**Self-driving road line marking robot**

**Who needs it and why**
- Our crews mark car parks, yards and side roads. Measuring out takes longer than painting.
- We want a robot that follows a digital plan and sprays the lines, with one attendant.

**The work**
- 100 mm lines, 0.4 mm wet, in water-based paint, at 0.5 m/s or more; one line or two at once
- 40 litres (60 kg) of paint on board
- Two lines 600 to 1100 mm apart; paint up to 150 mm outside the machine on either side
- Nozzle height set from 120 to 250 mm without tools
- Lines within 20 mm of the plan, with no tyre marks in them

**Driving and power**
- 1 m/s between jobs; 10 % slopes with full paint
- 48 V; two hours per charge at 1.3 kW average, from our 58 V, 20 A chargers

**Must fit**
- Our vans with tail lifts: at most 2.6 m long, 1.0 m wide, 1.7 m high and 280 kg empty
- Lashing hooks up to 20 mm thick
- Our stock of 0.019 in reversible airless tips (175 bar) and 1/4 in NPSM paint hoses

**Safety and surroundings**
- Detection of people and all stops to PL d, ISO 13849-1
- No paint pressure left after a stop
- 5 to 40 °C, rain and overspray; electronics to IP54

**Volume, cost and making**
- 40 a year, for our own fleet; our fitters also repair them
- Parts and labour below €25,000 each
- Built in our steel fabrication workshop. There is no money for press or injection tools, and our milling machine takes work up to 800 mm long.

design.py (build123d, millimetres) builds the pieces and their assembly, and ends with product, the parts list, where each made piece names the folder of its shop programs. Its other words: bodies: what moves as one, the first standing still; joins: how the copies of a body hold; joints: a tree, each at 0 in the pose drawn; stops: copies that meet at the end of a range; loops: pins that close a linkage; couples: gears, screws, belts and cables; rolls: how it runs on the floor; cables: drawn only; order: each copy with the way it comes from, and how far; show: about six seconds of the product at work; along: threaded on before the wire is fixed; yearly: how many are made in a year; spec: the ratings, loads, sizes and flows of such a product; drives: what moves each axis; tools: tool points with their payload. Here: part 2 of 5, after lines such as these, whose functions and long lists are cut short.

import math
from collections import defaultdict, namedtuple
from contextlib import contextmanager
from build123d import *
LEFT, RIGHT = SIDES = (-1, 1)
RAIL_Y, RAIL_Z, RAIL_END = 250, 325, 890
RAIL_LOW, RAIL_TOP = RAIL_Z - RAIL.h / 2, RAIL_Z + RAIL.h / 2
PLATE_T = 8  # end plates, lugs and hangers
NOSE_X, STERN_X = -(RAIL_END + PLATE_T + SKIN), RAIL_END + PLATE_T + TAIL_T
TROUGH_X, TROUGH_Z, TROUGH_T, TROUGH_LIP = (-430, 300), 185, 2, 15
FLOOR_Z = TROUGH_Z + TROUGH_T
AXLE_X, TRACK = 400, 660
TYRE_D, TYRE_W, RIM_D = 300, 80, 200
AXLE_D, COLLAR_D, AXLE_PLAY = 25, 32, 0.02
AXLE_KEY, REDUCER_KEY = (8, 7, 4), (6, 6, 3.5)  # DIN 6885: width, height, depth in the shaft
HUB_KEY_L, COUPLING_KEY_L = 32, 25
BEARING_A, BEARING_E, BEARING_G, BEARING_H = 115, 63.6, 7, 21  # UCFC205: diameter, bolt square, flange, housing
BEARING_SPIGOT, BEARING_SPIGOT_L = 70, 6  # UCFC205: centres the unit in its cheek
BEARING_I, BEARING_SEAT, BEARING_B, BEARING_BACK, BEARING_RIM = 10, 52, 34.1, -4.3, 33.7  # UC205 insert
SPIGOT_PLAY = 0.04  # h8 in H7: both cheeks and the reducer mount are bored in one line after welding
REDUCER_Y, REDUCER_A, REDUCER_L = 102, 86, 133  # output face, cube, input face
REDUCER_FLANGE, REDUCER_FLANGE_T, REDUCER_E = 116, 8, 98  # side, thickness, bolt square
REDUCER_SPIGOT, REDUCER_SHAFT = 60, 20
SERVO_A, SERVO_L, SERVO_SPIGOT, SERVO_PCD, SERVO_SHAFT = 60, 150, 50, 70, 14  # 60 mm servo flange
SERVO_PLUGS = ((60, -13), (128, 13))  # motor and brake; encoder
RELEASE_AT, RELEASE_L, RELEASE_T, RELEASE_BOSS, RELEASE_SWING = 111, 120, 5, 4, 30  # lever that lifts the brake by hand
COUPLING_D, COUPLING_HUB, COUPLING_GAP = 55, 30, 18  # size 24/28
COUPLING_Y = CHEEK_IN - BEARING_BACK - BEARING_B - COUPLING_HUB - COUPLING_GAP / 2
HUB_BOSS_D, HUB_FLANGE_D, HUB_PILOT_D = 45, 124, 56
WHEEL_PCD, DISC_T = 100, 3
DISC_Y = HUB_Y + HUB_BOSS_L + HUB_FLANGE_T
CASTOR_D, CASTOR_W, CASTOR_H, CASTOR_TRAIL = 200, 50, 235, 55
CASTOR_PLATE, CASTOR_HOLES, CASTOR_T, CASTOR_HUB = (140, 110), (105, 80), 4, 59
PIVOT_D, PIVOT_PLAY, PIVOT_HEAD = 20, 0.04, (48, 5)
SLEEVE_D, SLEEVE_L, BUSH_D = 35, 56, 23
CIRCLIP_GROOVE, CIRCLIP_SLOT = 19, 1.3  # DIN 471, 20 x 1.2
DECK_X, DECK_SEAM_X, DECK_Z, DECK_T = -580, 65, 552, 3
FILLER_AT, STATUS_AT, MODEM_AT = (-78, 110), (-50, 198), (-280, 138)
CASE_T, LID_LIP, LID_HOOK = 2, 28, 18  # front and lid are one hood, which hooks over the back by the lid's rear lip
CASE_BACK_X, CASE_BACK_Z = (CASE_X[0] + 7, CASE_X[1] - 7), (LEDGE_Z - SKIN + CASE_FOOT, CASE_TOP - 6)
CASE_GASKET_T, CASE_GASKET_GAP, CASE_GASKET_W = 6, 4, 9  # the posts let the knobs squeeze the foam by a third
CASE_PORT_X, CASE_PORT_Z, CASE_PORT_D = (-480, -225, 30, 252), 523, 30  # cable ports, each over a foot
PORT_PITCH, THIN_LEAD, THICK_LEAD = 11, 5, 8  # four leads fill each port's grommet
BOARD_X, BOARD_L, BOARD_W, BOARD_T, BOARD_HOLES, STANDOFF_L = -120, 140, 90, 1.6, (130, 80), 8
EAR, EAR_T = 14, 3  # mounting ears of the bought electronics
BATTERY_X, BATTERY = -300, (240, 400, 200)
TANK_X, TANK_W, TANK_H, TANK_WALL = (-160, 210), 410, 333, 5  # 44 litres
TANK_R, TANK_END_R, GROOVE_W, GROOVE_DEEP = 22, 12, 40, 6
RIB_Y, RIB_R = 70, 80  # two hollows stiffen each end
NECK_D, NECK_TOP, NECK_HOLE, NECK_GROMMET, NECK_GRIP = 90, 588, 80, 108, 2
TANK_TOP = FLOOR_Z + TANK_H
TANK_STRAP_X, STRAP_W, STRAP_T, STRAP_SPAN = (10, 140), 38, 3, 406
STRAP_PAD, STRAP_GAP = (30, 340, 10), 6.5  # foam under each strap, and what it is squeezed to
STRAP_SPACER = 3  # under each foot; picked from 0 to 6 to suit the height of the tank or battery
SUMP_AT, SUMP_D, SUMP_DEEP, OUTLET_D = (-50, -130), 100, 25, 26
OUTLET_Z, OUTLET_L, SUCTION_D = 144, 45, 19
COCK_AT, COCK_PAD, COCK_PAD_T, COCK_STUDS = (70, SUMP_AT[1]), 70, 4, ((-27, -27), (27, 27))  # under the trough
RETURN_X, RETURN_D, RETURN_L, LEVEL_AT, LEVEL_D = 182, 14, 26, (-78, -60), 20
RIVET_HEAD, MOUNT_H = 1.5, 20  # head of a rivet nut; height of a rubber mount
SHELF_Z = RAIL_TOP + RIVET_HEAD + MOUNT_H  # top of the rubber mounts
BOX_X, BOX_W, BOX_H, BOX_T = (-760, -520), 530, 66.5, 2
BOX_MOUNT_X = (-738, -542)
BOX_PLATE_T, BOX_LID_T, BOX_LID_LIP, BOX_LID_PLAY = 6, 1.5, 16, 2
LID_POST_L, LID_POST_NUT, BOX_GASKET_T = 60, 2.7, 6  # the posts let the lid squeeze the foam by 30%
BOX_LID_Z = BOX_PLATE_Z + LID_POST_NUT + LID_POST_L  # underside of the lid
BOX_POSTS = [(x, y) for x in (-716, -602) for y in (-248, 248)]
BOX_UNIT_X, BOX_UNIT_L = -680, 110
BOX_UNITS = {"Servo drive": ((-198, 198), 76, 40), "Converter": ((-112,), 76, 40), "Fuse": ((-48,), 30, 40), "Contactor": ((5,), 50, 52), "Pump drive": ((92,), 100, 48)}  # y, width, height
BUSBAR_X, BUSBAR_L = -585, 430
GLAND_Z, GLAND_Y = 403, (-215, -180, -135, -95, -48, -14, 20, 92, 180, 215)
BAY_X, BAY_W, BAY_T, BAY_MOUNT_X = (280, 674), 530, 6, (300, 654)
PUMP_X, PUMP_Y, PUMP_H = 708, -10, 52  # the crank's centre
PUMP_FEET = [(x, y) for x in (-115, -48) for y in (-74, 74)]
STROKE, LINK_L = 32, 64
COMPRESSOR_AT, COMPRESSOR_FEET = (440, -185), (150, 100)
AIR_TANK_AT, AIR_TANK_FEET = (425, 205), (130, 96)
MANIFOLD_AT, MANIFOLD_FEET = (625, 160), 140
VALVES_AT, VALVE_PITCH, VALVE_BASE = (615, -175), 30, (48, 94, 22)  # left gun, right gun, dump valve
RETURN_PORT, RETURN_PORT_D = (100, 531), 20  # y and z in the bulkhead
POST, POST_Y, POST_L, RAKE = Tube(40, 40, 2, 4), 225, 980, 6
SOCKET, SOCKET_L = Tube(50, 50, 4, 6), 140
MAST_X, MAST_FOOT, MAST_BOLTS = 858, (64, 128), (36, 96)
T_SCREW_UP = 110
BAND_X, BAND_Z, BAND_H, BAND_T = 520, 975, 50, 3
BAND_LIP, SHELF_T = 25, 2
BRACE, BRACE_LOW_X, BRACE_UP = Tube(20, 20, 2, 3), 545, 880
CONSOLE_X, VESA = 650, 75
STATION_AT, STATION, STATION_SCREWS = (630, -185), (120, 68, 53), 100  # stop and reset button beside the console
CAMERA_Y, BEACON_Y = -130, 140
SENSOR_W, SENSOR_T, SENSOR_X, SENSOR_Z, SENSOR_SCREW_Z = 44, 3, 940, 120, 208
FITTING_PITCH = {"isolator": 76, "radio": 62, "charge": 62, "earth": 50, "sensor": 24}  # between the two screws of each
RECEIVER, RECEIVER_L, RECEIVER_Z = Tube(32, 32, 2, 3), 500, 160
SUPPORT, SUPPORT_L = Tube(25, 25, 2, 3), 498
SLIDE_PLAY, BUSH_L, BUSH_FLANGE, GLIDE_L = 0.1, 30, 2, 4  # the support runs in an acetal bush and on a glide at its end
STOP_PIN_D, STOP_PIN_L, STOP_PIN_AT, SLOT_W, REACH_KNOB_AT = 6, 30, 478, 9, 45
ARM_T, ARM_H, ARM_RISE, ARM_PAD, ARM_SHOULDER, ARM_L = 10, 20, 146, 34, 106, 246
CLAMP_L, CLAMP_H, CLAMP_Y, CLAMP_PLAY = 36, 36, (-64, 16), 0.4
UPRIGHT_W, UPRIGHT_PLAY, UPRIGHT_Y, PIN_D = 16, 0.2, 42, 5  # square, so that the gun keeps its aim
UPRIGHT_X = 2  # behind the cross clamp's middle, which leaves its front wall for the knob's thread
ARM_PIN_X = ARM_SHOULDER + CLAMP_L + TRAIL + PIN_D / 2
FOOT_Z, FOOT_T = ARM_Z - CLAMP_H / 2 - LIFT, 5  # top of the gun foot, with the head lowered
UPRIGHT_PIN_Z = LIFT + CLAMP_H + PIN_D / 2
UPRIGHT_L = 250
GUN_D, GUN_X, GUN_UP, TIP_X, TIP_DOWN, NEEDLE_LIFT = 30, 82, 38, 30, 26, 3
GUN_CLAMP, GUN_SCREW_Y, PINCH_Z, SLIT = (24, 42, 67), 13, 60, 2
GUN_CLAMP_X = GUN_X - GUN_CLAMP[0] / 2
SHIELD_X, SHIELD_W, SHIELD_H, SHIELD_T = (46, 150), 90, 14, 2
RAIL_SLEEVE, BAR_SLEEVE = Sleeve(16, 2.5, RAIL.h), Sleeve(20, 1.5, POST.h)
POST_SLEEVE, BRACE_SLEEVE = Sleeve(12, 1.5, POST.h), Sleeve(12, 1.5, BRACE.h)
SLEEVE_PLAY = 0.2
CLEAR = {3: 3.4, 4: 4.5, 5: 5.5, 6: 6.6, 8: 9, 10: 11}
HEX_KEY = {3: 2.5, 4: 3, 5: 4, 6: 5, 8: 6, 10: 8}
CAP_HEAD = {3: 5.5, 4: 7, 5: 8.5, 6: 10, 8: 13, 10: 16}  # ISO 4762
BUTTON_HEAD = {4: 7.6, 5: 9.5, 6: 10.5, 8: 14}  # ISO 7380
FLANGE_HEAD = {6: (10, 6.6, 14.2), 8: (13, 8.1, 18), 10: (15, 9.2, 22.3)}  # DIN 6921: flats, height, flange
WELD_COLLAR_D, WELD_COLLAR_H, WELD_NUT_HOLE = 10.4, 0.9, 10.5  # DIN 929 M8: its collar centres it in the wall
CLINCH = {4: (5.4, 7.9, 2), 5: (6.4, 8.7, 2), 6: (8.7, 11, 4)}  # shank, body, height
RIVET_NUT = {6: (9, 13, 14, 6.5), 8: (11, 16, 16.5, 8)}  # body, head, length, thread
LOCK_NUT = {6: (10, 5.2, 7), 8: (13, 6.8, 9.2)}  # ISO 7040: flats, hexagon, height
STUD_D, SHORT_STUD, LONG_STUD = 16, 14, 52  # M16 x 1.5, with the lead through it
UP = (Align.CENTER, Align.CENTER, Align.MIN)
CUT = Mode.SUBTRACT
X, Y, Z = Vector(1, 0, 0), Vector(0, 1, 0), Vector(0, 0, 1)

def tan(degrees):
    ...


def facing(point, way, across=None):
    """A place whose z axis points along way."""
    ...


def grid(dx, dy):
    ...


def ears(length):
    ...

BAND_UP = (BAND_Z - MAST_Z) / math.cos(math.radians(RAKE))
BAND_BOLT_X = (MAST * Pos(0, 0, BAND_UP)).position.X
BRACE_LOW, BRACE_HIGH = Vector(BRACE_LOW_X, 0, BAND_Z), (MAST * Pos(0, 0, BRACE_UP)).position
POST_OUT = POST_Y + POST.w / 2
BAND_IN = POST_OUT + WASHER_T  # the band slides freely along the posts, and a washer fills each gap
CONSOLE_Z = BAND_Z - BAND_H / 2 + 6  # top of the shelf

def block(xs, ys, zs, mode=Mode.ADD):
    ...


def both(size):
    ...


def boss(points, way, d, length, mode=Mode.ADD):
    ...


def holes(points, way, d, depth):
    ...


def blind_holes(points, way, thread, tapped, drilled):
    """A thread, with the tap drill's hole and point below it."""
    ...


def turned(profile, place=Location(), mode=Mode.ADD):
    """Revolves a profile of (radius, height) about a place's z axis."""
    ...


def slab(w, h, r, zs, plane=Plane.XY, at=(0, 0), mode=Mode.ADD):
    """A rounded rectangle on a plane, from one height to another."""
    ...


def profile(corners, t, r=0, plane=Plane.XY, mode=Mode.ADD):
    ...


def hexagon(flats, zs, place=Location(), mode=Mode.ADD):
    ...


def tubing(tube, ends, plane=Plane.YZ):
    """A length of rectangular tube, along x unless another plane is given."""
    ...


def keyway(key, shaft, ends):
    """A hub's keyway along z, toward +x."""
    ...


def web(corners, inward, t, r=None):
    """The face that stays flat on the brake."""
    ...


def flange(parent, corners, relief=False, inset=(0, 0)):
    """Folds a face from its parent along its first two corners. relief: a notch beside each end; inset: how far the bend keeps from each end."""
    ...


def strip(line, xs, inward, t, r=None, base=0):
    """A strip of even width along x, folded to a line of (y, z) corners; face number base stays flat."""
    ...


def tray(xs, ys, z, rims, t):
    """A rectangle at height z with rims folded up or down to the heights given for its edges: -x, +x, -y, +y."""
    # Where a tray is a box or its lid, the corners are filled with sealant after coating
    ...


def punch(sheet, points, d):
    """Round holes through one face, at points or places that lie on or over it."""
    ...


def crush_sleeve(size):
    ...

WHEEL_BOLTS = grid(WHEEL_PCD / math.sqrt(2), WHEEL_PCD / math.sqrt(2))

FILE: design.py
def make_case_gasket():
    length, height = [ends[1] - ends[0] + 4 for ends in (CASE_BACK_X, CASE_BACK_Z)]
    at = (sum(CASE_BACK_X) / 2, sum(CASE_BACK_Z) / 2)
    with BuildPart() as gasket:
        slab(length, height, 2, (-CASE_GASKET_T, 0), at=at)
        slab(length - 2 * CASE_GASKET_W, height - 2 * CASE_GASKET_W, 3, (-CASE_GASKET_T, 0), at=at, mode=CUT)
    return gasket.part


def make_controller_board():
    with BuildPart() as board:
        block(both(BOARD_L), both(BOARD_W), (0, BOARD_T))
        holes([(*at, 0) for at in grid(*BOARD_HOLES)], Z, 3.2, BOARD_T)
    return board.part


# ---- Control box
BOX_MOUNTS = [(x, side * RAIL_Y) for x in BOX_MOUNT_X for side in SIDES]
BOX_SCREWS = [(BOX_UNIT_X + ear, y) for ys, *_ in BOX_UNITS.values() for y in ys for ear in ears(BOX_UNIT_L)] + [(BUSBAR_X, ear) for ear in ears(BUSBAR_L)]
BOX_L, BOX_MID = BOX_X[1] - BOX_X[0], (sum(BOX_X) / 2, 0)


def make_control_box():
    with BuildPart() as box:
        floor, _, rear, *_ = tray(BOX_X, both(BOX_W), SHELF_Z, [SHELF_Z + BOX_H] * 4, BOX_T)
        punch(floor, [(*at, SHELF_Z) for at in BOX_MOUNTS], CLEAR[8])
        punch(rear, [(BOX_X[1], y, GLAND_Z) for y in GLAND_Y], 20.2)
    return box.part


def make_control_plate():
    with BuildPart() as plate:
        slab(BOX_L - 9, BOX_W - 9, 5, (0, BOX_PLATE_T), at=BOX_MID)
        holes([(*at, 0) for at in BOX_MOUNTS], Z, CLEAR[8], BOX_PLATE_T)
        holes([(*at, 0) for at in BOX_SCREWS], Z, 4, BOX_PLATE_T)
        holes([(*at, 0) for at in BOX_POSTS], Z, 5, BOX_PLATE_T)
    return plate.part


def make_control_lid():
    out, top = BOX_LID_T + BOX_LID_PLAY, BOX_LID_Z + BOX_LID_T
    with BuildPart() as lid:
        face, *_ = tray((BOX_X[0] - out, BOX_X[1] + out), both(BOX_W + 2 * out), top, [top - BOX_LID_LIP] * 4, BOX_LID_T)
        punch(face, [(*at, top) for at in BOX_POSTS], CLEAR[5])
    return lid.part


def make_control_gasket():
    with BuildPart() as gasket:
        slab(BOX_L + 2 * BOX_LID_PLAY, BOX_W + 2 * BOX_LID_PLAY, 2, (0, BOX_GASKET_T), at=BOX_MID)
        slab(BOX_L - 18, BOX_W - 18, 3, (0, BOX_GASKET_T), at=BOX_MID, mode=CUT)
    return gasket.part


# ---- Tank, straps and pump deck
def tank_body(inset):
    """The tank's outside, or with its wall as inset, the room within. The straps lie in two grooves that stiffen it."""
    w, h, r, shift = TANK_W - 2 * inset, TANK_H - 2 * inset, TANK_R - inset, inset * tan(22.5)
    edges = [TANK_X[0] + inset, *[x + side * (GROOVE_W / 2 + shift) for x in TANK_STRAP_X for side in SIDES], TANK_X[1] - inset]
    at = (0, FLOOR_Z + TANK_H / 2)
    with BuildPart() as body:
        for k in range(0, len(edges), 2):
            with BuildPart() as land:
                slab(w, h, r, edges[k:k + 2], Plane.YZ, at)
                for x in edges[k:k + 2]:
                    rim = land.edges().filter_by(lambda e: abs(e.center().X - x) < 1e-6)
                    fillet(rim, TANK_END_R - inset) if x in (edges[0], edges[-1]) else chamfer(rim, GROOVE_DEEP)
        core = (edges[1] - GROOVE_DEEP, edges[-2] + GROOVE_DEEP)  # it fills the grooves underneath, so that the floor drains
        slab(w - 2 * GROOVE_DEEP, h - GROOVE_DEEP, r - GROOVE_DEEP, core, Plane.YZ, (0, at[1] - GROOVE_DEEP / 2))
        mouth = SUMP_D / 2 - shift
        turned([(0, 0), (mouth, 0), (mouth - SUMP_DEEP, -SUMP_DEEP), (0, -SUMP_DEEP)], Pos(*SUMP_AT, FLOOR_Z + inset))
        holes([(x + end * (RIB_R - GROOVE_DEEP), side * RIB_Y, FLOOR_Z) for x, end in zip(TANK_X, SIDES) for side in SIDES], Z, 2 * (RIB_R + inset), TANK_H)
    return body.part


def make_tank():
    with BuildPart() as tank:
        add(tank_body(0))
        add(tank_body(TANK_WALL), mode=CUT)
        holes([(*FILLER_AT, TANK_TOP)], -Z, NECK_HOLE, 2 * TANK_WALL)
        holes([(*SUMP_AT, FLOOR_Z - SUMP_DEEP)], Z, OUTLET_D, 2 * TANK_WALL)
        holes([(RETURN_X, RETURN_PORT[0], TANK_TOP)], -Z, RETURN_D, 2 * TANK_WALL)
        holes([(*LEVEL_AT, TANK_TOP)], -Z, LEVEL_D, 2 * TANK_WALL)
    return tank.part


def strap_seat(load_top):
    """Height of a strap's underside."""
    return load_top - GROOVE_DEEP + STRAP_GAP


def strap(top):
    """A hat that holds its load down between the rails."""
    foot, half, end = RAIL_TOP + RIVET_HEAD + STRAP_SPACER, STRAP_SPAN / 2, RAIL_Y + 14
    faces = strip([(-end, foot), (-half, foot), (-half, top), (half, top), (half, foot), (end, foot)], both(STRAP_W), Z, STRAP_T, base=2)
    for side, face in zip(SIDES, (faces[0], faces[4])):
        punch(face, [(0, side * RAIL_Y, foot)], 8)


def make_tank_strap():
    with BuildPart() as part:
        strap(strap_seat(TANK_TOP))
    return part.part


def make_battery_strap():
    with BuildPart() as part:
        strap(strap_seat(FLOOR_Z + BATTERY[2]))
    return part.part


def make_strap_pad():
    width, length, t = STRAP_PAD
    with BuildPart() as pad:
        slab(width, length, 3, (-t, 0))
    return pad.part


BAY_MOUNTS = [(x, side * RAIL_Y) for x in BAY_MOUNT_X for side in SIDES]
PUMP_BOLTS = [(PUMP_X + x, PUMP_Y + y) for x, y in PUMP_FEET]
BAY_SCREWS = [(at[0] + x, at[1] + y) for at, feet in ((COMPRESSOR_AT, COMPRESSOR_FEET), (AIR_TANK_AT, AIR_TANK_FEET)) for x, y in grid(*feet)] \
    + [(MANIFOLD_AT[0], MANIFOLD_AT[1] + y) for y in both(MANIFOLD_FEET)]
VALVE_SCREWS = [(VALVES_AT[0], VALVES_AT[1] + ear) for ear in ears(VALVE_BASE[1])]
VALVE_Y = [VALVES_AT[1] + k * VALVE_PITCH for k in (-1, 0, 1)]


def make_pump_deck():
    with BuildPart() as deck:
        slab(BAY_X[1] - BAY_X[0], BAY_W, 12, (0, BAY_T), at=(sum(BAY_X) / 2, 0))
        slab(190, 110, 20, (0, BAY_T), at=(450, PUMP_Y), mode=CUT)  # cooling air for the motor
        slab(120, 110, 20, (0, BAY_T), at=COMPRESSOR_AT, mode=CUT)
        slab(96, 64, 20, (0, BAY_T), at=(AIR_TANK_AT[0], AIR_TANK_AT[1] - 15), mode=CUT)
        holes([(*at, 0) for at in BAY_MOUNTS + PUMP_BOLTS], Z, CLEAR[8], BAY_T)
        holes([(*at, 0) for at in BAY_SCREWS], Z, 6, BAY_T)
        holes([(*at, 0) for at in VALVE_SCREWS], Z, 4, BAY_T)
    return deck.part


# ---- Mast pieces
def raked_tube(tube, length):
    """A tube along z whose lower end is cut to stand on a level plate."""
    tubing(tube, (-tube.w, length), Plane.XY)
    split(bisect_by=Plane((0, 0, 0), z_dir=(tan(RAKE), 0, 1)))


def make_mast_foot():
    with BuildPart() as foot:
        slab(*MAST_FOOT, 6, (0, PLATE_T))
        holes([(*at, 0) for at in grid(*MAST_BOLTS)], Z, CLEAR[8], PLATE_T)
    return foot.part


def make_mast_socket():
    with BuildPart() as socket:
        raked_tube(SOCKET, SOCKET_L)
        holes([(0, 0, T_SCREW_UP)], X, WELD_NUT_HOLE, SOCKET.w)
        holes([(0, 0, 22)], -X, 6, SOCKET.w)  # drain
    return socket.part


def make_post():
    with BuildPart() as post:
        raked_tube(POST, POST_L)
        holes([(0, -POST.h / 2, z) for z in (BAND_UP, BRACE_UP)], Y, POST_SLEEVE.d + SLEEVE_PLAY, POST.h)
    return post.part


TOP_BAR_L = 2 * POST_OUT + 40


def make_top_bar():
    with BuildPart() as bar:
        tubing(POST, both(TOP_BAR_L))
        holes([(y, 0, POST.h / 2) for y in (CAMERA_Y, 0, BEACON_Y)], -Z, BAR_SLEEVE.d + SLEEVE_PLAY, POST.h)
    return bar.part


def make_console_band():
    rear, out, high, low = BAND_BOLT_X + 30, BAND_IN + BAND_T, BAND_Z + BAND_H / 2, BAND_Z - BAND_H / 2
    with BuildPart() as band:
        back = web([(rear, -out, low), (rear, out, low), (rear, out, high), (rear, -out, high)], -X, BAND_T)
        for side in SIDES:
            outline = [(rear, low), (rear, high), (BAND_X, high), (BAND_X, low), (rear - 140, low), (rear - 70, low - 20), (rear - 25, low - 20), (rear - 15, low)]
            cheek = flange(back, [(x, side * out, z) for x, z in outline])
            punch(cheek, [(x, 0, BAND_Z) for x in (BAND_BOLT_X, BRACE_LOW_X)], CLEAR[8])
        span = POST_Y - POST.w / 2 - 7  # a lip between the posts stiffens it for a pushing hand
        flange(back, [(rear, -span, high), (rear, span, high), (rear - BAND_LIP, span, high), (rear - BAND_LIP, -span, high)], relief=True)
    return band.part


def make_console_shelf():
    low = CONSOLE_Z - SHELF_T
    with BuildPart() as shelf:
        floor, *_ = tray((BAND_X + 3, BAND_BOLT_X - 42), (-BAND_IN, BAND_IN), low, (low + 30, low + 14, None, None), SHELF_T)
        punch(floor, [(CONSOLE_X + x, y, low) for x, y in grid(VESA, VESA)], CLEAR[4])
        punch(floor, [(STATION_AT[0] + x, STATION_AT[1], low) for x in both(STATION_SCREWS)], CLEAR[4])
    return shelf.part


BRACE_SPAN = (BRACE_HIGH - BRACE_LOW).length
BRACE_L = round(BRACE_SPAN + 36)


def make_brace():
    with BuildPart() as brace:
        tubing(BRACE, both(BRACE_L))
        holes([(x, 0, BRACE.h / 2) for x in both(BRACE_SPAN)], -Z, BRACE_SLEEVE.d + SLEEVE_PLAY, BRACE.h)
    return brace.part


def make_post_sleeve():
    with BuildPart() as sleeve:
        crush_sleeve(POST_SLEEVE)
    return sleeve.part


def make_bar_sleeve():
    with BuildPart() as sleeve:
        crush_sleeve(BAR_SLEEVE)
    return sleeve.part


def make_brace_sleeve():
    with BuildPart() as sleeve:
        crush_sleeve(BRACE_SLEEVE)
    return sleeve.part


# ---- Head pieces
def make_support_tube():
    with BuildPart() as tube:
        tubing(SUPPORT, (0, SUPPORT_L))
        holes([(STOP_PIN_AT, 0, SUPPORT.h / 2)], -Z, STOP_PIN_D, SUPPORT.h)
    return tube.part


def make_trailing_arm():
    pad, top, low = ARM_PAD / 2, ARM_RISE + ARM_H / 2, ARM_RISE - ARM_H / 2
    with BuildPart() as arm:
        profile([(-pad, -pad), (38, -pad), (ARM_SHOULDER, low - 11), (ARM_SHOULDER, low), (ARM_L - 1, low), (ARM_L, low + 1), (ARM_L, top - 1), (ARM_L - 1, top),
                 (ARM_SHOULDER - 20, top), (20, pad), (-pad, pad)], ARM_T, plane=Plane.XY.offset(-ARM_T / 2))
        holes([(ARM_PIN_X, ARM_RISE, -ARM_T / 2)], Z, PIN_D, ARM_T)
    return arm.part


LEAD_IN_D = 19  # countersink for the upright


def make_cross_clamp():
    with BuildPart() as clamp:
        block(both(CLAMP_L), CLAMP_Y, both(CLAMP_H))
        chamfer(clamp.edges().filter_by(Axis.Z), 3)
        block(both(CLAMP_L), both(ARM_T + CLAMP_PLAY), both(ARM_H + CLAMP_PLAY), CUT)
        bore = UPRIGHT_W + UPRIGHT_PLAY
        block([x + UPRIGHT_X for x in both(bore)], [y - UPRIGHT_Y for y in both(bore)], both(CLAMP_H), CUT)
        turned([(0, 0), (LEAD_IN_D / 2, 0), (0, LEAD_IN_D / 2)], Pos(UPRIGHT_X, -UPRIGHT_Y, -CLAMP_H / 2), CUT)
        holes([(0, 0, 0)], Z, 6, CLAMP_H)  # locks the arm
        holes([(UPRIGHT_X, -UPRIGHT_Y, 0)], -X, 8, CLAMP_L)  # locks the upright from the front, clear of the paint hose
    return clamp.part


def make_upright():
    with BuildPart() as bar:
        Box(UPRIGHT_W, UPRIGHT_W, UPRIGHT_L, align=UP)
        holes([(-UPRIGHT_W / 2, 0, UPRIGHT_PIN_Z)], X, PIN_D, UPRIGHT_W)
    return bar.part


GUN_SCREWS = [(GUN_CLAMP_X, side * GUN_SCREW_Y) for side in SIDES]


def make_gun_foot():
    wide = GUN_CLAMP[1] / 2
    with BuildPart() as foot:
        profile([(-15, -15), (SHIELD_X[0], -wide), (GUN_X, -wide), (GUN_X, wide), (SHIELD_X[0], wide), (-15, 15)], FOOT_T, 4, Plane.XY.offset(-FOOT_T))
        holes([(*at, 0) for at in GUN_SCREWS], -Z, CLEAR[5], FOOT_T)
    return foot.part


GUN_SCREW_TAP, GUN_SCREW_DRILL = 11, 14


def make_gun_clamp():
    thick, wide, high = GUN_CLAMP
    with BuildPart() as clamp:
        block(both(thick), both(wide), (0, high))
        chamfer(clamp.edges().filter_by(Axis.X).group_by(Axis.Z)[-1], 2)
        holes([(-thick / 2, 0, GUN_UP)], X, GUN_D, thick)
        block(both(thick), both(SLIT), (GUN_UP, high), CUT)
        holes([(0, 0, PINCH_Z)], -Y, CLEAR[5], wide)
        holes([(0, 0, PINCH_Z)], Y, 5, wide)
        blind_holes([(0, y, 0) for _, y in GUN_SCREWS], Z, 5, GUN_SCREW_TAP, GUN_SCREW_DRILL)
    return clamp.part


def make_shield():
    with BuildPart() as shield:
        top, *_ = tray(SHIELD_X, both(SHIELD_W), -FOOT_T, (None, None, -FOOT_T - SHIELD_H, -FOOT_T - SHIELD_H), SHIELD_T)
        slab(24, 56, 6, (-FOOT_T - SHIELD_T, -FOOT_T), at=(GUN_X + TIP_X, 0), mode=CUT)  # the fan of paint passes here
        punch(top, [(*at, 0) for at in GUN_SCREWS], CLEAR[5])
    return shield.part


SENSOR_AT = SENSOR_X - 28


def make_sensor_bracket():
    """Folded across y; on the robot its y axis points to the rear."""
    face, shelf = STERN_X + SENSOR_T, SENSOR_SCREW_Z - 18
    with BuildPart() as bracket:
        line = [(face, SENSOR_SCREW_Z + 10), (face, shelf), (SENSOR_X, shelf), (SENSOR_X, SENSOR_Z), (SENSOR_X - 44, SENSOR_Z)]
        faces = strip(line, both(SENSOR_W), -Y, SENSOR_T, base=2)
        punch(faces[0], [(x, face, SENSOR_SCREW_Z) for x in both(FITTING_PITCH["sensor"])], CLEAR[5])
        punch(faces[3], [(x, SENSOR_AT, SENSOR_Z) for x in both(FITTING_PITCH["sensor"])], CLEAR[4])
        punch(faces[3], [(0, SENSOR_AT, SENSOR_Z)], 13)  # the sensor stands on the foot and looks down through here
    return bracket.part


# ---- Fasteners and small standard parts
def shank(d, length):
    turned([(0, 0), (d / 2, 0), (d / 2, 0.6 - length), (d / 2 - 0.6, -length), (0, -length)])


def ring(outer, inner, zs, place=Location(), mode=Mode.ADD):
    turned([(inner / 2, zs[0]), (outer / 2, zs[0]), (outer / 2, zs[1]), (inner / 2, zs[1])], place, mode)


def can(d, zs, r):
    """A cylinder with a rounded top."""
    with BuildSketch(Plane.XZ) as section:
        Polygon((0, zs[0]), (d / 2, zs[0]), (d / 2, zs[1]), (0, zs[1]), align=None)
        fillet(section.vertices().sort_by_distance((d / 2, zs[1], 0))[0], r)
    revolve(section.sketch)


def make_cap_screw(d, length):
    with BuildPart() as screw:
        shank(d, length)
        Cylinder(CAP_HEAD[d] / 2, d, align=UP)
        hexagon(HEX_KEY[d], (0.45 * d, d), mode=CUT)
    return screw.part


def make_button_screw(d, length):
    with BuildPart() as screw:
        shank(d, length)
        can(BUTTON_HEAD[d], (0, 0.55 * d), 0.48 * d)
        hexagon(HEX_KEY[d] - 1, (0.2 * d, d), mode=CUT)
    return screw.part


def make_set_screw(d, length):
    with BuildPart() as screw:
        shank(d, length)
        hexagon(d / 2, (-0.6 * d, 0), mode=CUT)
    return screw.part


def make_flange_bolt(d, length):
    flats, height, across = FLANGE_HEAD[d]
    with BuildPart() as bolt:
        shank(d, length)
        turned([(0, 0), (across / 2, 0), (across / 2, 1.2), (flats / 2 - 0.5, 0.35 * height), (0, 0.35 * height)])
        hexagon(flats, (1, height))
    return bolt.part


def make_flange_nut():
    with BuildPart() as nut:
        turned([(0, 0), (10.9, 0), (10.9, 1.5), (7.4, 3), (0, 3)])
        hexagon(15, (1, 10))
        Hole(5)
    return nut.part


def make_nut(d, flats, height):
    with BuildPart() as nut:
        hexagon(flats, (0, height))
        Hole(d / 2)
    return nut.part


def make_weld_nut():
    with BuildPart() as nut:
        hexagon(14, (0, 6.5))
        boss([(0, 0, 0)], -Z, WELD_COLLAR_D, WELD_COLLAR_H)
        Hole(4)
    return nut.part


def make_lock_nut(d):
    flats, hexagon_h, height = LOCK_NUT[d]
    with BuildPart() as nut:
        hexagon(flats, (0, hexagon_h))
        turned([(0, hexagon_h), (0.47 * flats, hexagon_h), (0.4 * flats, height), (0, height)])
        Hole(d / 2)
    return nut.part


def make_flush_stud(d, length):
    """Pressed into a sheet whose far face is z = 0."""
    with BuildPart() as bolt:
        turned([(0, 0), (d / 2, 0), (d / 2, length - 0.6), (d / 2 - 0.6, length), (0, length)])
    return bolt.part


def make_tow_eye():
    with BuildPart() as eye:
        shank(8, 12)
        can(25, (0, 14), 2)
        with Locations(facing((0, 0, 28), X)):
            Torus(16.5, 4)
    return eye.part


def make_washer(outer, inner, t):
    with BuildPart() as washer:
        ring(outer, inner, (0, t))
    return washer.part


def make_clinch_nut(d):
    neck, body, height = CLINCH[d]
    with BuildPart() as nut:
        ring(body, d, (0, height))
        ring(neck, d, (-0.9, 0))
    return nut.part


def make_rivet_nut(d):
    body, head, length, threaded = RIVET_NUT[d]
    with BuildPart() as nut:
        ring(head, d, (0, RIVET_HEAD))
        ring(body - 0.1, d, (-length, 0))
        holes([(0, 0, threaded - length)], Z, d + 1.1, length)
    return nut.part


def make_lid_post():
    with BuildPart() as post:
        hexagon(8, (0, LID_POST_L))
        shank(5, 8)
        holes([(0, 0, LID_POST_L)], -Z, 5, 12)
    return post.part


def make_case_post():
    with BuildPart() as post:
        hexagon(8, (0, LID_POST_L))
        holes([(0, 0, 0)], Z, 5, 12)
        holes([(0, 0, LID_POST_L)], -Z, 5, 12)
    return post.part


def make_key(key, length):
    with BuildPart() as bar:
        with BuildSketch():
            SlotOverall(length, key[0])
        extrude(amount=key[1])
    return bar.part


def make_spring_pin(d, length):
    with BuildPart() as pin:
        turned([(0.3 * d, 0), (0.42 * d, 0), (d / 2, 1.2), (d / 2, length - 1.2), (0.42 * d, length), (0.3 * d, length)])
        block((0, d), both(0.7), (0, length), CUT)
    return pin.part


def make_circlip():
    r = CIRCLIP_GROOVE / 2
    with BuildPart() as clip:
        with BuildSketch():
            with Locations((0, 0.5)):
                Circle(r + 2.1)
            Rectangle(11.6, r + 4, align=(Align.CENTER, Align.MAX))
            Circle(r + 4, mode=Mode.INTERSECT)
            Circle(r, mode=CUT)
            Rectangle(3.6, 2 * r, align=(Align.CENTER, Align.MAX), mode=CUT)
            with Locations((-3.8, -10.9), (3.8, -10.9)):
                Circle(1, mode=CUT)
        extrude(amount=1.2)
    return clip.part

def make_pivot_bush():
    with BuildPart() as bush:
        ring(30, PIVOT_D + 0.04, (0, 1.5))
        ring(BUSH_D, PIVOT_D + 0.04, (-20, 0))
    return bush.part


def make_star_knob(across, d, length):
    high = 0.65 * across
    with BuildPart() as knob:
        can(across, (high / 2, high), across / 10)
        with PolarLocations(0.62 * across, 7):
            Cylinder(0.2 * across, high, align=UP, mode=CUT)
        Cylinder(0.18 * across, high / 2, align=UP)
        shank(d, length)
    return knob.part


def make_tommy_screw():
    with BuildPart() as screw:
        shank(8, 20)
        can(18, (0, 22), 2)
        boss([(-40, 0, 13)], X, 7, 80)
    return screw.part


def make_latch_plate():
    with BuildPart() as plate:
        slab(56, 24, 8, (0, 3))
        Hole(CLEAR[5] / 2)
    return plate.part


def make_tube_plug(tube, head, deep, skin):
    def layer(inset, zs, mode=Mode.ADD):
        slab(tube.w - 2 * inset, tube.h - 2 * inset, max(tube.r - inset, 0.5), zs, mode=mode)

    with BuildPart() as plug:
        layer(0, (0, head))
        fillet(plug.edges().group_by(Axis.Z)[-1], 0.4 * head)
        layer(tube.wall + 1.2, (-deep, 0))
        for k in range(1, 5):  # ribs
            layer(tube.wall, (-deep * k / 4.6, 0.9 - deep * k / 4.6))
        layer(tube.wall + 1.2 + skin, (-deep, 0), CUT)
    return plug.part


def make_grommet(hole, bore, sheet):
    with BuildPart() as grommet:
        ring(hole + 4, bore, (-sheet - 2, 2))
        fillet(grommet.edges().filter_by(GeomType.CIRCLE), 0.8)
        ring(hole + 4, hole, (-sheet, 0), mode=CUT)
    return grommet.part


def make_neck_grommet():
    """Its thin lip follows the neck, wherever the tank stands."""
    with BuildPart() as grommet:
        add(make_grommet(NECK_GROMMET, NECK_GROMMET - 6, DECK_T))
        ring(NECK_GROMMET - 5, NECK_D - NECK_GRIP, (-1, 0))
    return grommet.part


def make_port_grommet(first):
    """It grips four leads. first: the size of the one at -x, -y."""
    with BuildPart() as grommet:
        boss([(0, 0, -CASE_T - 2)], Z, CASE_PORT_D + 4, CASE_T + 4)
        fillet(grommet.edges().filter_by(GeomType.CIRCLE), 0.8)
        ring(CASE_PORT_D + 4, CASE_PORT_D, (-CASE_T, 0), mode=CUT)
        for at, d in zip(grid(PORT_PITCH, PORT_PITCH), (first, *[THIN_LEAD] * 3)):
            holes([(*at, 2)], -Z, d, CASE_T + 4)
    return grommet.part


RECEIVER_BORE = RECEIVER.w - 2 * RECEIVER.wall


def make_slide_bush():
    with BuildPart() as bush:
        slab(RECEIVER.w, RECEIVER.h, RECEIVER.r, (0, BUSH_FLANGE))
        slab(RECEIVER_BORE, RECEIVER_BORE, 2, (-BUSH_L, 0))
        slab(SUPPORT.w + SLIDE_PLAY, SUPPORT.h + SLIDE_PLAY, SUPPORT.r, (-BUSH_L, BUSH_FLANGE), mode=CUT)
    return bush.part


def make_slide_glide():
    """A plug whose head runs in the receiver."""
    head, neck = RECEIVER_BORE - 2 * SLIDE_PLAY, SUPPORT.w - 2 * SUPPORT.wall
    with BuildPart() as glide:
        slab(head, head, 3, (0, GLIDE_L))
        chamfer(glide.edges().group_by(Axis.Z)[-1], 0.8)
        slab(neck, neck, SUPPORT.r - SUPPORT.wall, (-13, 0))
        slab(neck - 5, neck - 5, 1, (-13, 0), mode=CUT)
    return glide.part


GLAND_L = 26


def make_gland():
    with BuildPart() as gland:
        hexagon(24, (0, 6))
        can(23, (6, GLAND_L), 5)
        shank(20, 9)
        Hole(6.5)
    return gland.part


# A rubber mount: a plate with a stud, the rubber, and a plate with a tapped hole.
def make_mount_stud(d, length):
    with BuildPart() as plate:
        Cylinder(d / 2 - 0.3, 2, align=UP)
        shank(8, length)
    return plate.part


def make_mount_rubber(d, height, deep):
    with BuildPart() as rubber:
        boss([(0, 0, 2)], Z, d, height - 4)
        holes([(0, 0, height)], -Z, 12.5, deep + 1)
    return rubber.part


def make_mount_nut(d, height, deep):
    with BuildPart() as plate:
        boss([(0, 0, height)], -Z, d - 0.6, 2)
        boss([(0, 0, height)], -Z, 12.5, deep + 1)
        holes([(0, 0, height)], -Z, 8, deep)
    return plate.part


# ---- Bought running gear
def make_bearing_housing():
    spigot, flange_r = (BEARING_SPIGOT - SPIGOT_PLAY) / 2, BEARING_A / 2
    with BuildPart() as housing:
        turned([(0, -BEARING_SPIGOT_L), (spigot - 1, -BEARING_SPIGOT_L), (spigot, 1 - BEARING_SPIGOT_L), (spigot, 0), (flange_r, 0), (flange_r, BEARING_G),
                (34, BEARING_G), (31.5, BEARING_H), (0, BEARING_H)])
        boss([(0, 0, 15)], X, 7, 40)  # grease nipple
        with Locations((0, 0, BEARING_I)):
            Sphere(BEARING_SEAT / 2 + 0.05, mode=CUT)
        holes([(*at, 0) for at in grid(BEARING_E, BEARING_E)], Z, 12, BEARING_G)
    return housing.part


def make_bearing_outer_ring():
    with BuildPart() as outer:
        Sphere(BEARING_SEAT / 2)
        Cylinder(BEARING_SEAT, 17, mode=Mode.INTERSECT)
        Cylinder(BEARING_RIM / 2 + 0.05, 17, mode=CUT)
        with Locations((0, 0, -8.5), (0, 0, 8.5)):  # the seals lie a little deep
            Cylinder(22.3, 2.4, mode=CUT)
    return outer.part


def make_bearing_inner_ring():
    with BuildPart() as inner:
        ring(BEARING_RIM, AXLE_D, (0, BEARING_B))
        chamfer(inner.edges().filter_by(GeomType.CIRCLE).sort_by(SortBy.RADIUS)[-2:], 0.6)
        for turn in (-100, 20):  # grub screws
            seat = Rot(0, 0, turn) * facing((BEARING_RIM / 2, 0, BEARING_B - 5), X)
            turned([(0, -0.8), (3, -0.8), (3, 1), (0, 1)], seat, CUT)
            hexagon(3, (-3, 0), seat, CUT)
    return inner.part


def make_tyre():
    with BuildPart() as tyre:
        with BuildSketch(Plane.XZ) as section:
            with Locations(((TYRE_D + RIM_D) / 4, 0)):
                Rectangle((TYRE_D - RIM_D) / 2, TYRE_W)
            fillet(section.vertices().group_by(Axis.X)[-1], 22)
        revolve()
        for z in (-11, 11):  # tread grooves
            ring(TYRE_D + 2, TYRE_D - 8, (z - 2, z + 2), mode=CUT)
    return tyre.part


def make_wheel_rim():
    disc = DISC_Y - TRACK / 2
    with BuildPart() as rim:
        ring(RIM_D, RIM_D - 5, both(TYRE_W - 8))
        ring(RIM_D, HUB_PILOT_D + 0.2, (disc, disc + DISC_T))
        holes([(*at, disc) for at in WHEEL_BOLTS], Z, CLEAR[10], DISC_T)
        with PolarLocations(78, 4):
            Hole(10)
    return rim.part


def jaws(angles, width, zs):
    """Sectors of the coupling, each so many degrees wide."""
    for angle in angles:
        with BuildSketch(Plane.XZ.rotated((0, 0, angle - width / 2))) as section:
            Polygon((14, zs[0]), (COUPLING_D / 2, zs[0]), (COUPLING_D / 2, zs[1]), (14, zs[1]), align=None)
        revolve(section.sketch, Axis.Z, width)


def make_coupling_hub(bore, key, first_jaw):
    """Its jaws stand on z = 0."""
    with BuildPart() as hub:
        ring(COUPLING_D, bore, (-COUPLING_HUB, 0))
        keyway(key, bore, (-COUPLING_HUB, 0))
        holes([(0, 0, -COUPLING_HUB / 2)], X, 6, COUPLING_D)
        jaws(range(first_jaw, 360, 90), 25, (0, COUPLING_GAP - 2))
    return hub.part


def make_coupling_spider():
    with BuildPart() as spider:
        ring(28, 16, both(COUPLING_GAP - 4))
        jaws([22.5 + 45 * k for k in range(8)], 20, both(COUPLING_GAP - 4))
    return spider.part


SERVO_BOLTS = grid(SERVO_PCD / math.sqrt(2), SERVO_PCD / math.sqrt(2))
REDUCER_SHAFT_L = COUPLING_Y - COUPLING_GAP / 2 - 1 - REDUCER_Y
REDUCER_KEY_AT = REDUCER_SHAFT_L - 14


def make_reducer_housing():
    """The output is along z, the input along x."""
    mid, inlet, spigot = -REDUCER_A / 2, facing((0, 0, -REDUCER_A / 2), X), (REDUCER_SPIGOT - SPIGOT_PLAY) / 2
    with BuildPart() as housing:
        slab(REDUCER_A, REDUCER_A, 6, (-REDUCER_A, 0))
        slab(REDUCER_FLANGE, REDUCER_FLANGE, 9, (-REDUCER_FLANGE_T, 0))
        turned([(0, 0), (spigot, 0), (spigot, 4), (spigot - 1, 5), (0, 5)])
        boss([(0, 0, mid)], X, 72, REDUCER_L - 26)  # planetary stages
        slab(SERVO_A + 2, SERVO_A + 2, 5, (REDUCER_L - 26, REDUCER_L), Plane.YZ, (0, mid))
        turned([(0, -78), (12.55, -78), (12.55, -70), (37, -70), (37, -28), (12.55, -28), (12.55, 5), (0, 5)], mode=CUT)
        turned([(0, 0), (11.05, 0), (11.05, 52), (28, 52), (28, 96), (13.05, 96), (13.05, REDUCER_L - 4), (SERVO_SPIGOT / 2, REDUCER_L - 4),
                (SERVO_SPIGOT / 2, REDUCER_L), (0, REDUCER_L)], inlet, CUT)
        holes([(*at, 0) for at in grid(REDUCER_E, REDUCER_E)], -Z, CLEAR[8], REDUCER_FLANGE_T)
        holes([(REDUCER_L, y, mid + z) for y, z in SERVO_BOLTS], -X, 5, 11)
    return housing.part


def make_reducer_output():
    r = REDUCER_SHAFT / 2
    with BuildPart() as output:
        turned([(0, -77.9), (12.5, -77.9), (12.5, -68), (35, -68), (35, -55), (12.5, -55), (12.5, 6), (r, 6), (r, REDUCER_SHAFT_L - 1), (r - 1, REDUCER_SHAFT_L), (0, REDUCER_SHAFT_L)])
        with BuildSketch(Plane.YZ.offset(r - REDUCER_KEY[2])):
            with Locations((0, REDUCER_KEY_AT)):
                SlotOverall(COUPLING_KEY_L, REDUCER_KEY[0], rotation=90)
        extrude(amount=r, mode=CUT)
    return output.part


def make_reducer_input():
    """From the motor's flange inward: clamping hub, planetary stages, bevel pinion."""
    with BuildPart() as shaft:
        turned([(SERVO_SHAFT / 2, 5), (13, 5), (13, 37.1), (27, 37.1), (27, 80.9), (11, 80.9), (11, REDUCER_L - 15), (0, REDUCER_L - 15), (0, 31), (SERVO_SHAFT / 2, 31)])
        block((0, 9.3), both(5), (5, 31), CUT)
    return shaft.part


def make_servo_case():
    """The flange's face is z = 0; the sockets stand on the +x side."""
    with BuildPart() as case:
        with BuildSketch():
            Rectangle(SERVO_A, SERVO_A)
            chamfer(vertices(), 17)
        extrude(amount=-SERVO_L)
        slab(SERVO_A, SERVO_A, 4, (-8, 0))
        boss([(0, 0, 0)], Z, SERVO_SPIGOT, 3)
        boss([(0, -SERVO_A / 2 - RELEASE_BOSS, -RELEASE_AT)], Y, 18, SERVO_A + 2 * RELEASE_BOSS)  # the brake's cam takes its lever on either side
        holes([(*at, 0) for at in SERVO_BOLTS], -Z, CLEAR[5], 8)
        turned([(0, 3), (7.55, 3), (7.55, -15), (27, -15), (27, -91), (5.05, -91), (5.05, -99), (27, -99), (27, 3 - SERVO_L), (0, 3 - SERVO_L)], mode=CUT)
        for back, y in SERVO_PLUGS:
            block((SERVO_A / 2 - 2, SERVO_A / 2 + 2), (y - 9, y + 9), (-back - 9, -back + 9))
            boss([(SERVO_A / 2 + 2, y, -back)], X, 13, 8)
            block((SERVO_A / 2 + 2, SERVO_A / 2 + 10), (y - 1, y + 1), (-back - 7.5, -back))
    return case.part


def make_servo_rotor():
    r = SERVO_SHAFT / 2
    with BuildPart() as rotor:
        turned([(0, 30), (r - 0.5, 30), (r, 29.5), (r, 3), (7.5, 3), (7.5, -15.1), (15, -15.1), (15, -90.9), (5, -90.9), (5, -143), (0, -143)])
        block((0, 9), both(5), (8, 28))  # key
    return rotor.part


def make_brake_lever():
    with BuildPart() as lever:
        boss([(0, 0, -RELEASE_T / 2)], Z, 20, RELEASE_T)
        slab(RELEASE_L, 12, 5, both(RELEASE_T), at=(RELEASE_L / 2, 0))
    return lever.part


def make_ring(outer, inner, zs):
    """The servo's stator, brake or encoder; the pump's sleeve or packing nut."""
    with BuildPart() as part:
        ring(outer, inner, zs)
    return part.part


PLUG_UP, PLUG_TAIL = 12, 26


def make_servo_plug():
    """It goes onto its socket along z; its lead leaves along x."""
    with BuildPart() as plug:
        slab(19, 19, 4, (0, PLUG_UP + 8))
        boss([(0, 0, PLUG_UP)], X, 14, PLUG_TAIL)
        holes([(0, 0, 0)], Z, 13, 8)
        block((-7.5, 0), both(2), (0, 8), CUT)
    return plug.part


CASTOR_AXLE = (-CASTOR_TRAIL, 0, CASTOR_D / 2 - CASTOR_H)


def make_castor_plate():
    with BuildPart() as plate:
        slab(*CASTOR_PLATE, 10, (-CASTOR_T, 0))
        holes([(*at, 0) for at in grid(*CASTOR_HOLES)], -Z, CLEAR[10], CASTOR_T)
        turned([(0, -CASTOR_T), (31, -CASTOR_T), (39.5, -10.9), (7, -10.9), (7, -22.2), (10.6, -22.2), (7.2, -25.8), (0, -25.8)])  # upper race, king pin
    return plate.part


def make_castor_fork():
    crown, (x, _, z), legs = -18, CASTOR_AXLE, CASTOR_HUB + 2 * CASTOR_T
    with BuildPart() as fork:
        with BuildSketch(Plane.XZ):
            with Locations((x, z)):
                Circle(15.6)
            with Locations((0, crown - 7)):
                Rectangle(86, 14)
            make_hull()
        extrude(amount=legs / 2, both=True)
        block(both(CASTOR_D), both(CASTOR_HUB), (-CASTOR_H, crown - CASTOR_T), CUT)
        turned([(0, crown), (43, crown), (39.5, crown + 7), (0, crown + 7)])  # lower race
        holes([(0, 0, 0)], -Z, 14.2, 30)
        boss([(x, -legs / 2, z)], Y, 12, legs)
        hexagon(19, (legs / 2, legs / 2 + 8), facing(CASTOR_AXLE, Y))
        hexagon(19, (legs / 2, legs / 2 + 8), facing(CASTOR_AXLE, -Y))
    return fork.part


def make_castor_wheel():
    axis = facing(CASTOR_AXLE, Y)
    with BuildPart() as wheel:
        ring(CASTOR_D, 12.2, both(CASTOR_W), axis)
        fillet(wheel.edges().filter_by(GeomType.CIRCLE).sort_by(SortBy.RADIUS)[-2:], 8)
        for side in SIDES:
            ring(140, 26, (side * 10, side * CASTOR_W), axis, CUT)
        ring(26, 12.2, both(CASTOR_HUB - 0.4), axis)
    return wheel.part


# ---- Bought paint and air units
# The pump: its crank turns about x; it is drawn at the bottom of its stroke.
CRANK_PIN, WRIST_PIN = (0, 0, -STROKE / 2), (0, 0, -STROKE / 2 - LINK_L)
PUMP_INLET, PUMP_OUTLET, PUMP_LEAD = (-58, 0, -228), (0, 52, -128), (-262, 40, 56)
INLET_SEAT, OUTLET_SEAT, INLET_LIFT, OUTLET_LIFT = -216, -179, 4.5, 3.5  # lifted, the balls open as much as their seats' bores
INLET_BALL, OUTLET_BALL, BALL_STOP_D = 14, 8, 3
INLET_BALL_Z, OUTLET_BALL_Z = INLET_SEAT + 4.4, OUTLET_SEAT + 2.7
ALONG_X = facing((0, 0, 0), X)


def make_pump_case():
    with BuildPart() as case:
        slab(2 * PUMP_H, 2 * PUMP_H, 22, (-135, -30), Plane.YZ)
        slab(95, 172, 8, (-PUMP_H, 8 - PUMP_H), at=(-82.5, 0))
        turned([(0, -30), (46, -30), (46, 14), (38, 24), (0, 24)], ALONG_X)
        boss([(0, 0, 0)], -Z, 58, 114)
        turned([(0, -135), (8.05, -135), (8.05, -120), (44, -120), (44, -62), (15.05, -62), (15.05, -22.1), (36, -22.1), (36, 14), (0, 14)], ALONG_X, CUT)
        turned([(0, 0), (18.05, 0), (18.05, -100), (25, -100), (25, -114), (0, -114)], mode=CUT)
        holes([(*at, -PUMP_H) for at in PUMP_FEET], Z, CLEAR[8], 8)
    return case.part


def make_pump_motor():
    with BuildPart() as motor:
        turned([(0, -345), (42, -345), (50, -337), (50, -135), (8.05, -135), (8.05, -147), (26, -147), (26, -305), (8.05, -305), (8.05, -325), (0, -325)], ALONG_X)
        for x in range(-215, -150, 12):  # cooling ribs
            ring(102, 92, (x, x + 6), ALONG_X, CUT)
        slab(64, 56, 6, (40, 68), at=(PUMP_LEAD[0], 0))  # terminal box
        boss([PUMP_LEAD], -Y, 18, 14)
    return motor.part


def make_pump_rotor():
    with BuildPart() as rotor:
        turned([(0, -324), (8, -324), (8, -304.9), (25, -304.9), (25, -147.1), (8, -147.1), (8, -100), (0, -100)], ALONG_X)
    return rotor.part


def make_pump_crank():
    with BuildPart() as crank:
        turned([(0, -99), (8.5, -99), (8.5, -118), (43, -118), (43, -62.1), (15, -62.1), (15, -22), (28, -22), (28, -8.2), (0, -8.2)], ALONG_X)  # with the planet carrier
        boss([Vector(CRANK_PIN) - X * 10], X, 16, 21)
        boss([Vector(CRANK_PIN) + X * 8.2], X, 22, 3)
    return crank.part


def make_pump_link():
    with BuildPart() as link:
        block(both(16), both(12), (WRIST_PIN[2], CRANK_PIN[2]))
        for pin, eye, bore in ((CRANK_PIN, 30, 16.06), (WRIST_PIN, 22, 10.06)):
            boss([Vector(pin) - X * 8], X, eye, 16)
            holes([Vector(pin) - X * 8], X, bore, 16)
    return link.part


def make_pump_rod():
    """Crosshead, rod and piston, with the seat of the outlet ball inside."""
    with BuildPart() as rod:
        turned([(0, -68), (18, -68), (18, -97), (9, -97), (9, -166), (12, -166), (12, -169), (9, -169), (9, -185), (12, -185), (12, -190),
                (3, -190), (3, OUTLET_SEAT), (5.5, OUTLET_SEAT), (5.5, -160), (0, -160)])
        block(both(16.4), both(40), (-93, -68), CUT)
        boss([Vector(WRIST_PIN) - X * 10], X, 10, 20)
        holes([(0, -10, -162.5)], Y, 4, 20)
        boss([(-6, 0, OUTLET_BALL_Z + OUTLET_LIFT + (OUTLET_BALL + BALL_STOP_D) / 2)], X, BALL_STOP_D, 12)
    return rod.part


def make_packing(outer, zs):
    """A stack of V-rings."""
    with BuildPart() as stack:
        ring(outer, 18.04, zs)
        for z in range(zs[0] + 4, zs[1], 4):
            turned([(outer / 2, z - 0.5), (outer / 2 - 1, z), (outer / 2, z + 0.5)], mode=CUT)
    return stack.part


def make_pump_cylinder():
    with BuildPart() as cylinder:
        turned([(15, -100), (25, -100), (25, -196), (16, -196), (16, -132), (12.5, -132), (12.5, -124), (9.5, -124), (9.5, -122), (15, -122)])
        boss([PUMP_OUTLET], -Y, 17, 32)
        holes([PUMP_OUTLET], -Y, 6, PUMP_OUTLET[1])
    return cylinder.part


def make_foot_valve():
    with BuildPart() as valve:
        hexagon(56, (-204, -184))
        boss([(0, 0, -204)], -Z, 44, 38)
        boss([PUMP_INLET], X, 19, 40)
        turned([(0, -184), (25, -184), (25, -196), (10, -196), (10, INLET_SEAT), (5.5, INLET_SEAT), (5.5, -234), (0, -234)], mode=CUT)
        holes([PUMP_INLET], X, 14, -PUMP_INLET[0])
        boss([(-11, 0, INLET_BALL_Z + INLET_LIFT + (INLET_BALL + BALL_STOP_D) / 2)], X, BALL_STOP_D, 22)
    return valve.part


def make_ball(d):
    with BuildPart() as ball:
        Sphere(d / 2)
    return ball.part


MANIFOLD, MANIFOLD_PORTS, MANIFOLD_PORT_Z = (50, 120, 44), (-45, -15, 15, 45), 22  # feed, left gun, right gun, pressure sensor
FILTER_Y, ACCUMULATOR_Y, DUMP_AIR = -39, 23, (-42, 0, 50)


def make_manifold():
    """The 1/4 NPSM nipples are on the +x side. On the -x side, air holds the dump valve shut; without air it opens to the return."""
    (thick, length, high), z, (*hoses, sensor) = MANIFOLD, MANIFOLD_PORT_Z, MANIFOLD_PORTS
    with BuildPart() as manifold:
        slab(44, MANIFOLD_FEET + 20, 6, (0, 6))
        slab(thick, length, 4, (0, high))
        turned([(0, high), (22, high), (22, 108), (18, 112), (0, 112)], Pos(0, FILTER_Y, 0))  # filter bowl
        hexagon(19, (112, 120), Pos(0, FILTER_Y, 0))
        boss([(0, y, z) for y in hoses], X, 13, 40)
        boss([(0, sensor, z)], X, 16, 62)
        boss([(0, hoses[0], z)], -X, 13, 40)
        boss([(0, 0, z)], -X, 36, 60)
        boss([DUMP_AIR], -Z, 11, 14)
        holes([(0, y, 0) for y in both(MANIFOLD_FEET)], Z, CLEAR[6], 6)
        holes([(0, FILTER_Y, 12)], Z, 36, 92)
        holes([(0, hoses[0], z)], Y, 8, sensor - hoses[0])
        holes([(40, y, z) for y in hoses], -X, 6, 40)
        holes([(-40, hoses[0], z)], X, 6, 40)
        holes([(0, ACCUMULATOR_Y, high)], -Z, STUD_D, SHORT_STUD + 2)
        holes([(0, ACCUMULATOR_Y, high)], -Z, 6, high - z)
    return manifold.part


def make_accumulator():
    """Its gas takes up the 1.7 cm3 that the pump runs ahead in each half stroke; the pressure then swings about 5 bar."""
    with BuildPart() as accumulator:
        boss([(0, 0, 16)], Z, 74, 80)
        fillet(accumulator.edges().filter_by(GeomType.CIRCLE), 28)
        hexagon(32, (0, 20))
        boss([(0, 0, 96)], Z, 16, 8)  # gas screw
        shank(STUD_D, SHORT_STUD)
        holes([(0, 0, 20)], -Z, 6, 20 + SHORT_STUD)
    return accumulator.part


COMPRESSOR_OUT, COMPRESSOR_LEAD = (74, 30, 84), (-85, -20, 45)


def make_compressor():
    with BuildPart() as unit:
        slab(COMPRESSOR_FEET[0] + 20, COMPRESSOR_FEET[1] + 20, 8, (0, 4))
        holes([(*at, 0) for at in grid(*COMPRESSOR_FEET)], Z, CLEAR[6], 4)
        block((-50, 50), both(44), (4, 20))
        turned([(0, -85), (32, -85), (38, -79), (38, 10), (34, 10), (34, 62), (28, 68), (0, 68)], facing((0, 0, 45), X))
        for z in range(70, 100, 8):  # finned cylinder
            slab(54, 60, 8, (z, z + 4), at=(38, 0))
        slab(44, 50, 8, (60, 100), at=(38, 0))
        boss([COMPRESSOR_OUT], -X, 12, 14)
        block((60, 66), (18, 36), (78, 90))
    return unit.part


AIR_IN, AIR_OUT = (113, -29, 52), (128, 0, 52)


def make_air_receiver():
    with BuildPart() as unit:
        with Locations(facing((0, 0, 52), X)):
            Cylinder(42, 200)
        fillet(unit.edges().filter_by(GeomType.CIRCLE), 25)
        for x in both(AIR_TANK_FEET[0]):
            slab(22, AIR_TANK_FEET[1] + 20, 5, (0, 4), at=(x, 0))
            block((x - 2, x + 2), both(44), (4, 18))
        boss([AIR_IN], Y, 12, 14)
        slab(30, 34, 4, (34, 70), at=(AIR_OUT[0] - 15, 0))  # regulator
        boss([(AIR_OUT[0] - 15, 0, 70)], Z, 24, 24)
        holes([(*at, 0) for at in grid(*AIR_TANK_FEET)], Z, CLEAR[6], 4)
    return unit.part


VALVE_PORT, VALVE_COIL = (34, 11), (15, 26)  # x and z of the base's ports, and of a valve's lead


def make_valve_base():
    """One inlet on the -x side feeds all three valves; their outlets are on the +x side."""
    (width, length, high), (x, z), ys = VALVE_BASE, VALVE_PORT, [y - VALVES_AT[1] for y in VALVE_Y]
    with BuildPart() as base:
        slab(20, length + 2 * EAR, 3, (0, EAR_T))
        holes([(0, y, 0) for y in ears(length)], Z, CLEAR[4], EAR_T)
        slab(width, length, 2, (0, high))
        boss([(0, y, z) for y in ys], X, 11, x)
        boss([(0, ys[-1], z)], -X, 11, x)
        holes([(-x, ys[-1], z)], X, 4, x - 10)
        holes([(-10, ys[0] - 3, z)], Y, 6, ys[-1] - ys[0] + 6)  # common gallery
        holes([(x, y, z) for y in ys], -X, 4, x - 8)
        holes([(dx, y, high) for y in ys for dx in both(20)], -Z, 3, high - z)
    return base.part


def make_air_valve():
    with BuildPart() as valve:
        slab(VALVE_BASE[0], 22, 2, (0, 18))
        slab(2 * VALVE_COIL[0], 22, 4, (18, 46))
    return valve.part


def make_tank_spigot(hole, d, up, length):
    """An elbow that stands on the tank's wall and points along x."""
    r, along = d / 2, facing((0, 0, up), X)
    with BuildPart() as spigot:
        turned([(0, -TANK_WALL), (hole / 2, -TANK_WALL), (hole / 2, 0), (hole / 2 + 7, 0), (hole / 2 + 7, 4), (r + 1, 6), (r + 1, up + r + 1), (0, up + r + 1)])
        turned([(0, 0), (r, 0), (r, length - 8), (r + 1, length - 8), (r - 1, length), (0, length)], along)
        holes([(0, 0, -TANK_WALL)], Z, d - 3, TANK_WALL + up + r - 1)
        holes([(0, 0, up)], X, d - 4, length)
    return spigot.part


# The suction cock's origin is the middle of its plug. Turned one way it drains the tank through the side port;
# the other way it shuts the tank, and the pump draws rinsing water there.
COCK_IN, COCK_OUT, COCK_SIDE, STRAINER_X, PLUG_D = -48, 110, -48, 55, 30


def make_cock_body():
    pad, bore = TROUGH_Z - OUTLET_Z, SUCTION_D - 4
    with BuildPart() as body:
        slab(COCK_PAD, COCK_PAD, 8, (pad - COCK_PAD_T, pad))
        holes([(*at, pad) for at in COCK_STUDS], -Z, CLEAR[6], COCK_PAD_T)
        block(both(20), both(20), (0, pad))
        slab(42, 42, 6, both(40))
        boss([(COCK_IN, 0, 0)], X, SUCTION_D, COCK_OUT - COCK_IN)
        boss([(0, 0, 0)], -Y, SUCTION_D, -COCK_SIDE)
        boss([(STRAINER_X, 18, 0)], -Y, 38, 100)  # strainer, with a bowl that unscrews toward the side
        holes([(STRAINER_X, 14, 0)], -Y, 32, 92)
        holes([(COCK_IN, 0, 0)], X, bore, COCK_OUT - COCK_IN)
        holes([(0, 0, 0)], -Y, bore, -COCK_SIDE)
        holes([(0, 0, -14)], Z, PLUG_D, 28)
        holes([(0, 0, 0)], -Z, 10, 20)
    return body.part


def make_cock_plug():
    with BuildPart() as plug:
        Cylinder(PLUG_D / 2 - 0.02, 27.96)
        boss([(0, 0, 0)], -Z, 9.96, 26)
        slab(80, 16, 6, (-26, -22), at=(-30, 0))  # lever
        holes([(-PLUG_D / 2, 0, 0)], X, SUCTION_D - 5, PLUG_D)
        holes([(0, 0, 0)], Y, SUCTION_D - 5, PLUG_D / 2)
    return plug.part


def make_level_sensor():
    with BuildPart() as sensor:
        can(36, (0, 18), 3)
        boss([(0, 0, 10)], -Y, 10, 26)
        shank(LEVEL_D, 12)
        shank(10, TANK_H - 25)
    return sensor.part


CAP_SKIRT = 26


def make_filler_neck():
    r, hole, high = NECK_D / 2, NECK_HOLE / 2, NECK_TOP - TANK_TOP
    with BuildPart() as neck:
        turned([(hole - 2, -TANK_WALL), (hole, -TANK_WALL), (hole, 0), (r + 8, 0), (r + 8, 4), (r, 7), (r, high), (hole, high)])
    return neck.part


def make_filler_cap():
    with BuildPart() as cap:
        can(110, (-CAP_SKIRT, 6), 6)
        with PolarLocations(59, 16):
            Cylinder(6, 2 * CAP_SKIRT + 2, mode=CUT)
        holes([(0, 0, 0)], -Z, NECK_D, CAP_SKIRT)
        Hole(1)  # breather
    return cap.part


# The gun lies along x over its foot; air opens the needle toward -x.
GUN_AXIS = facing((0, 0, GUN_UP), X)
GUN_PORT_X, GUN_HEAD = GUN_X - 12, 32
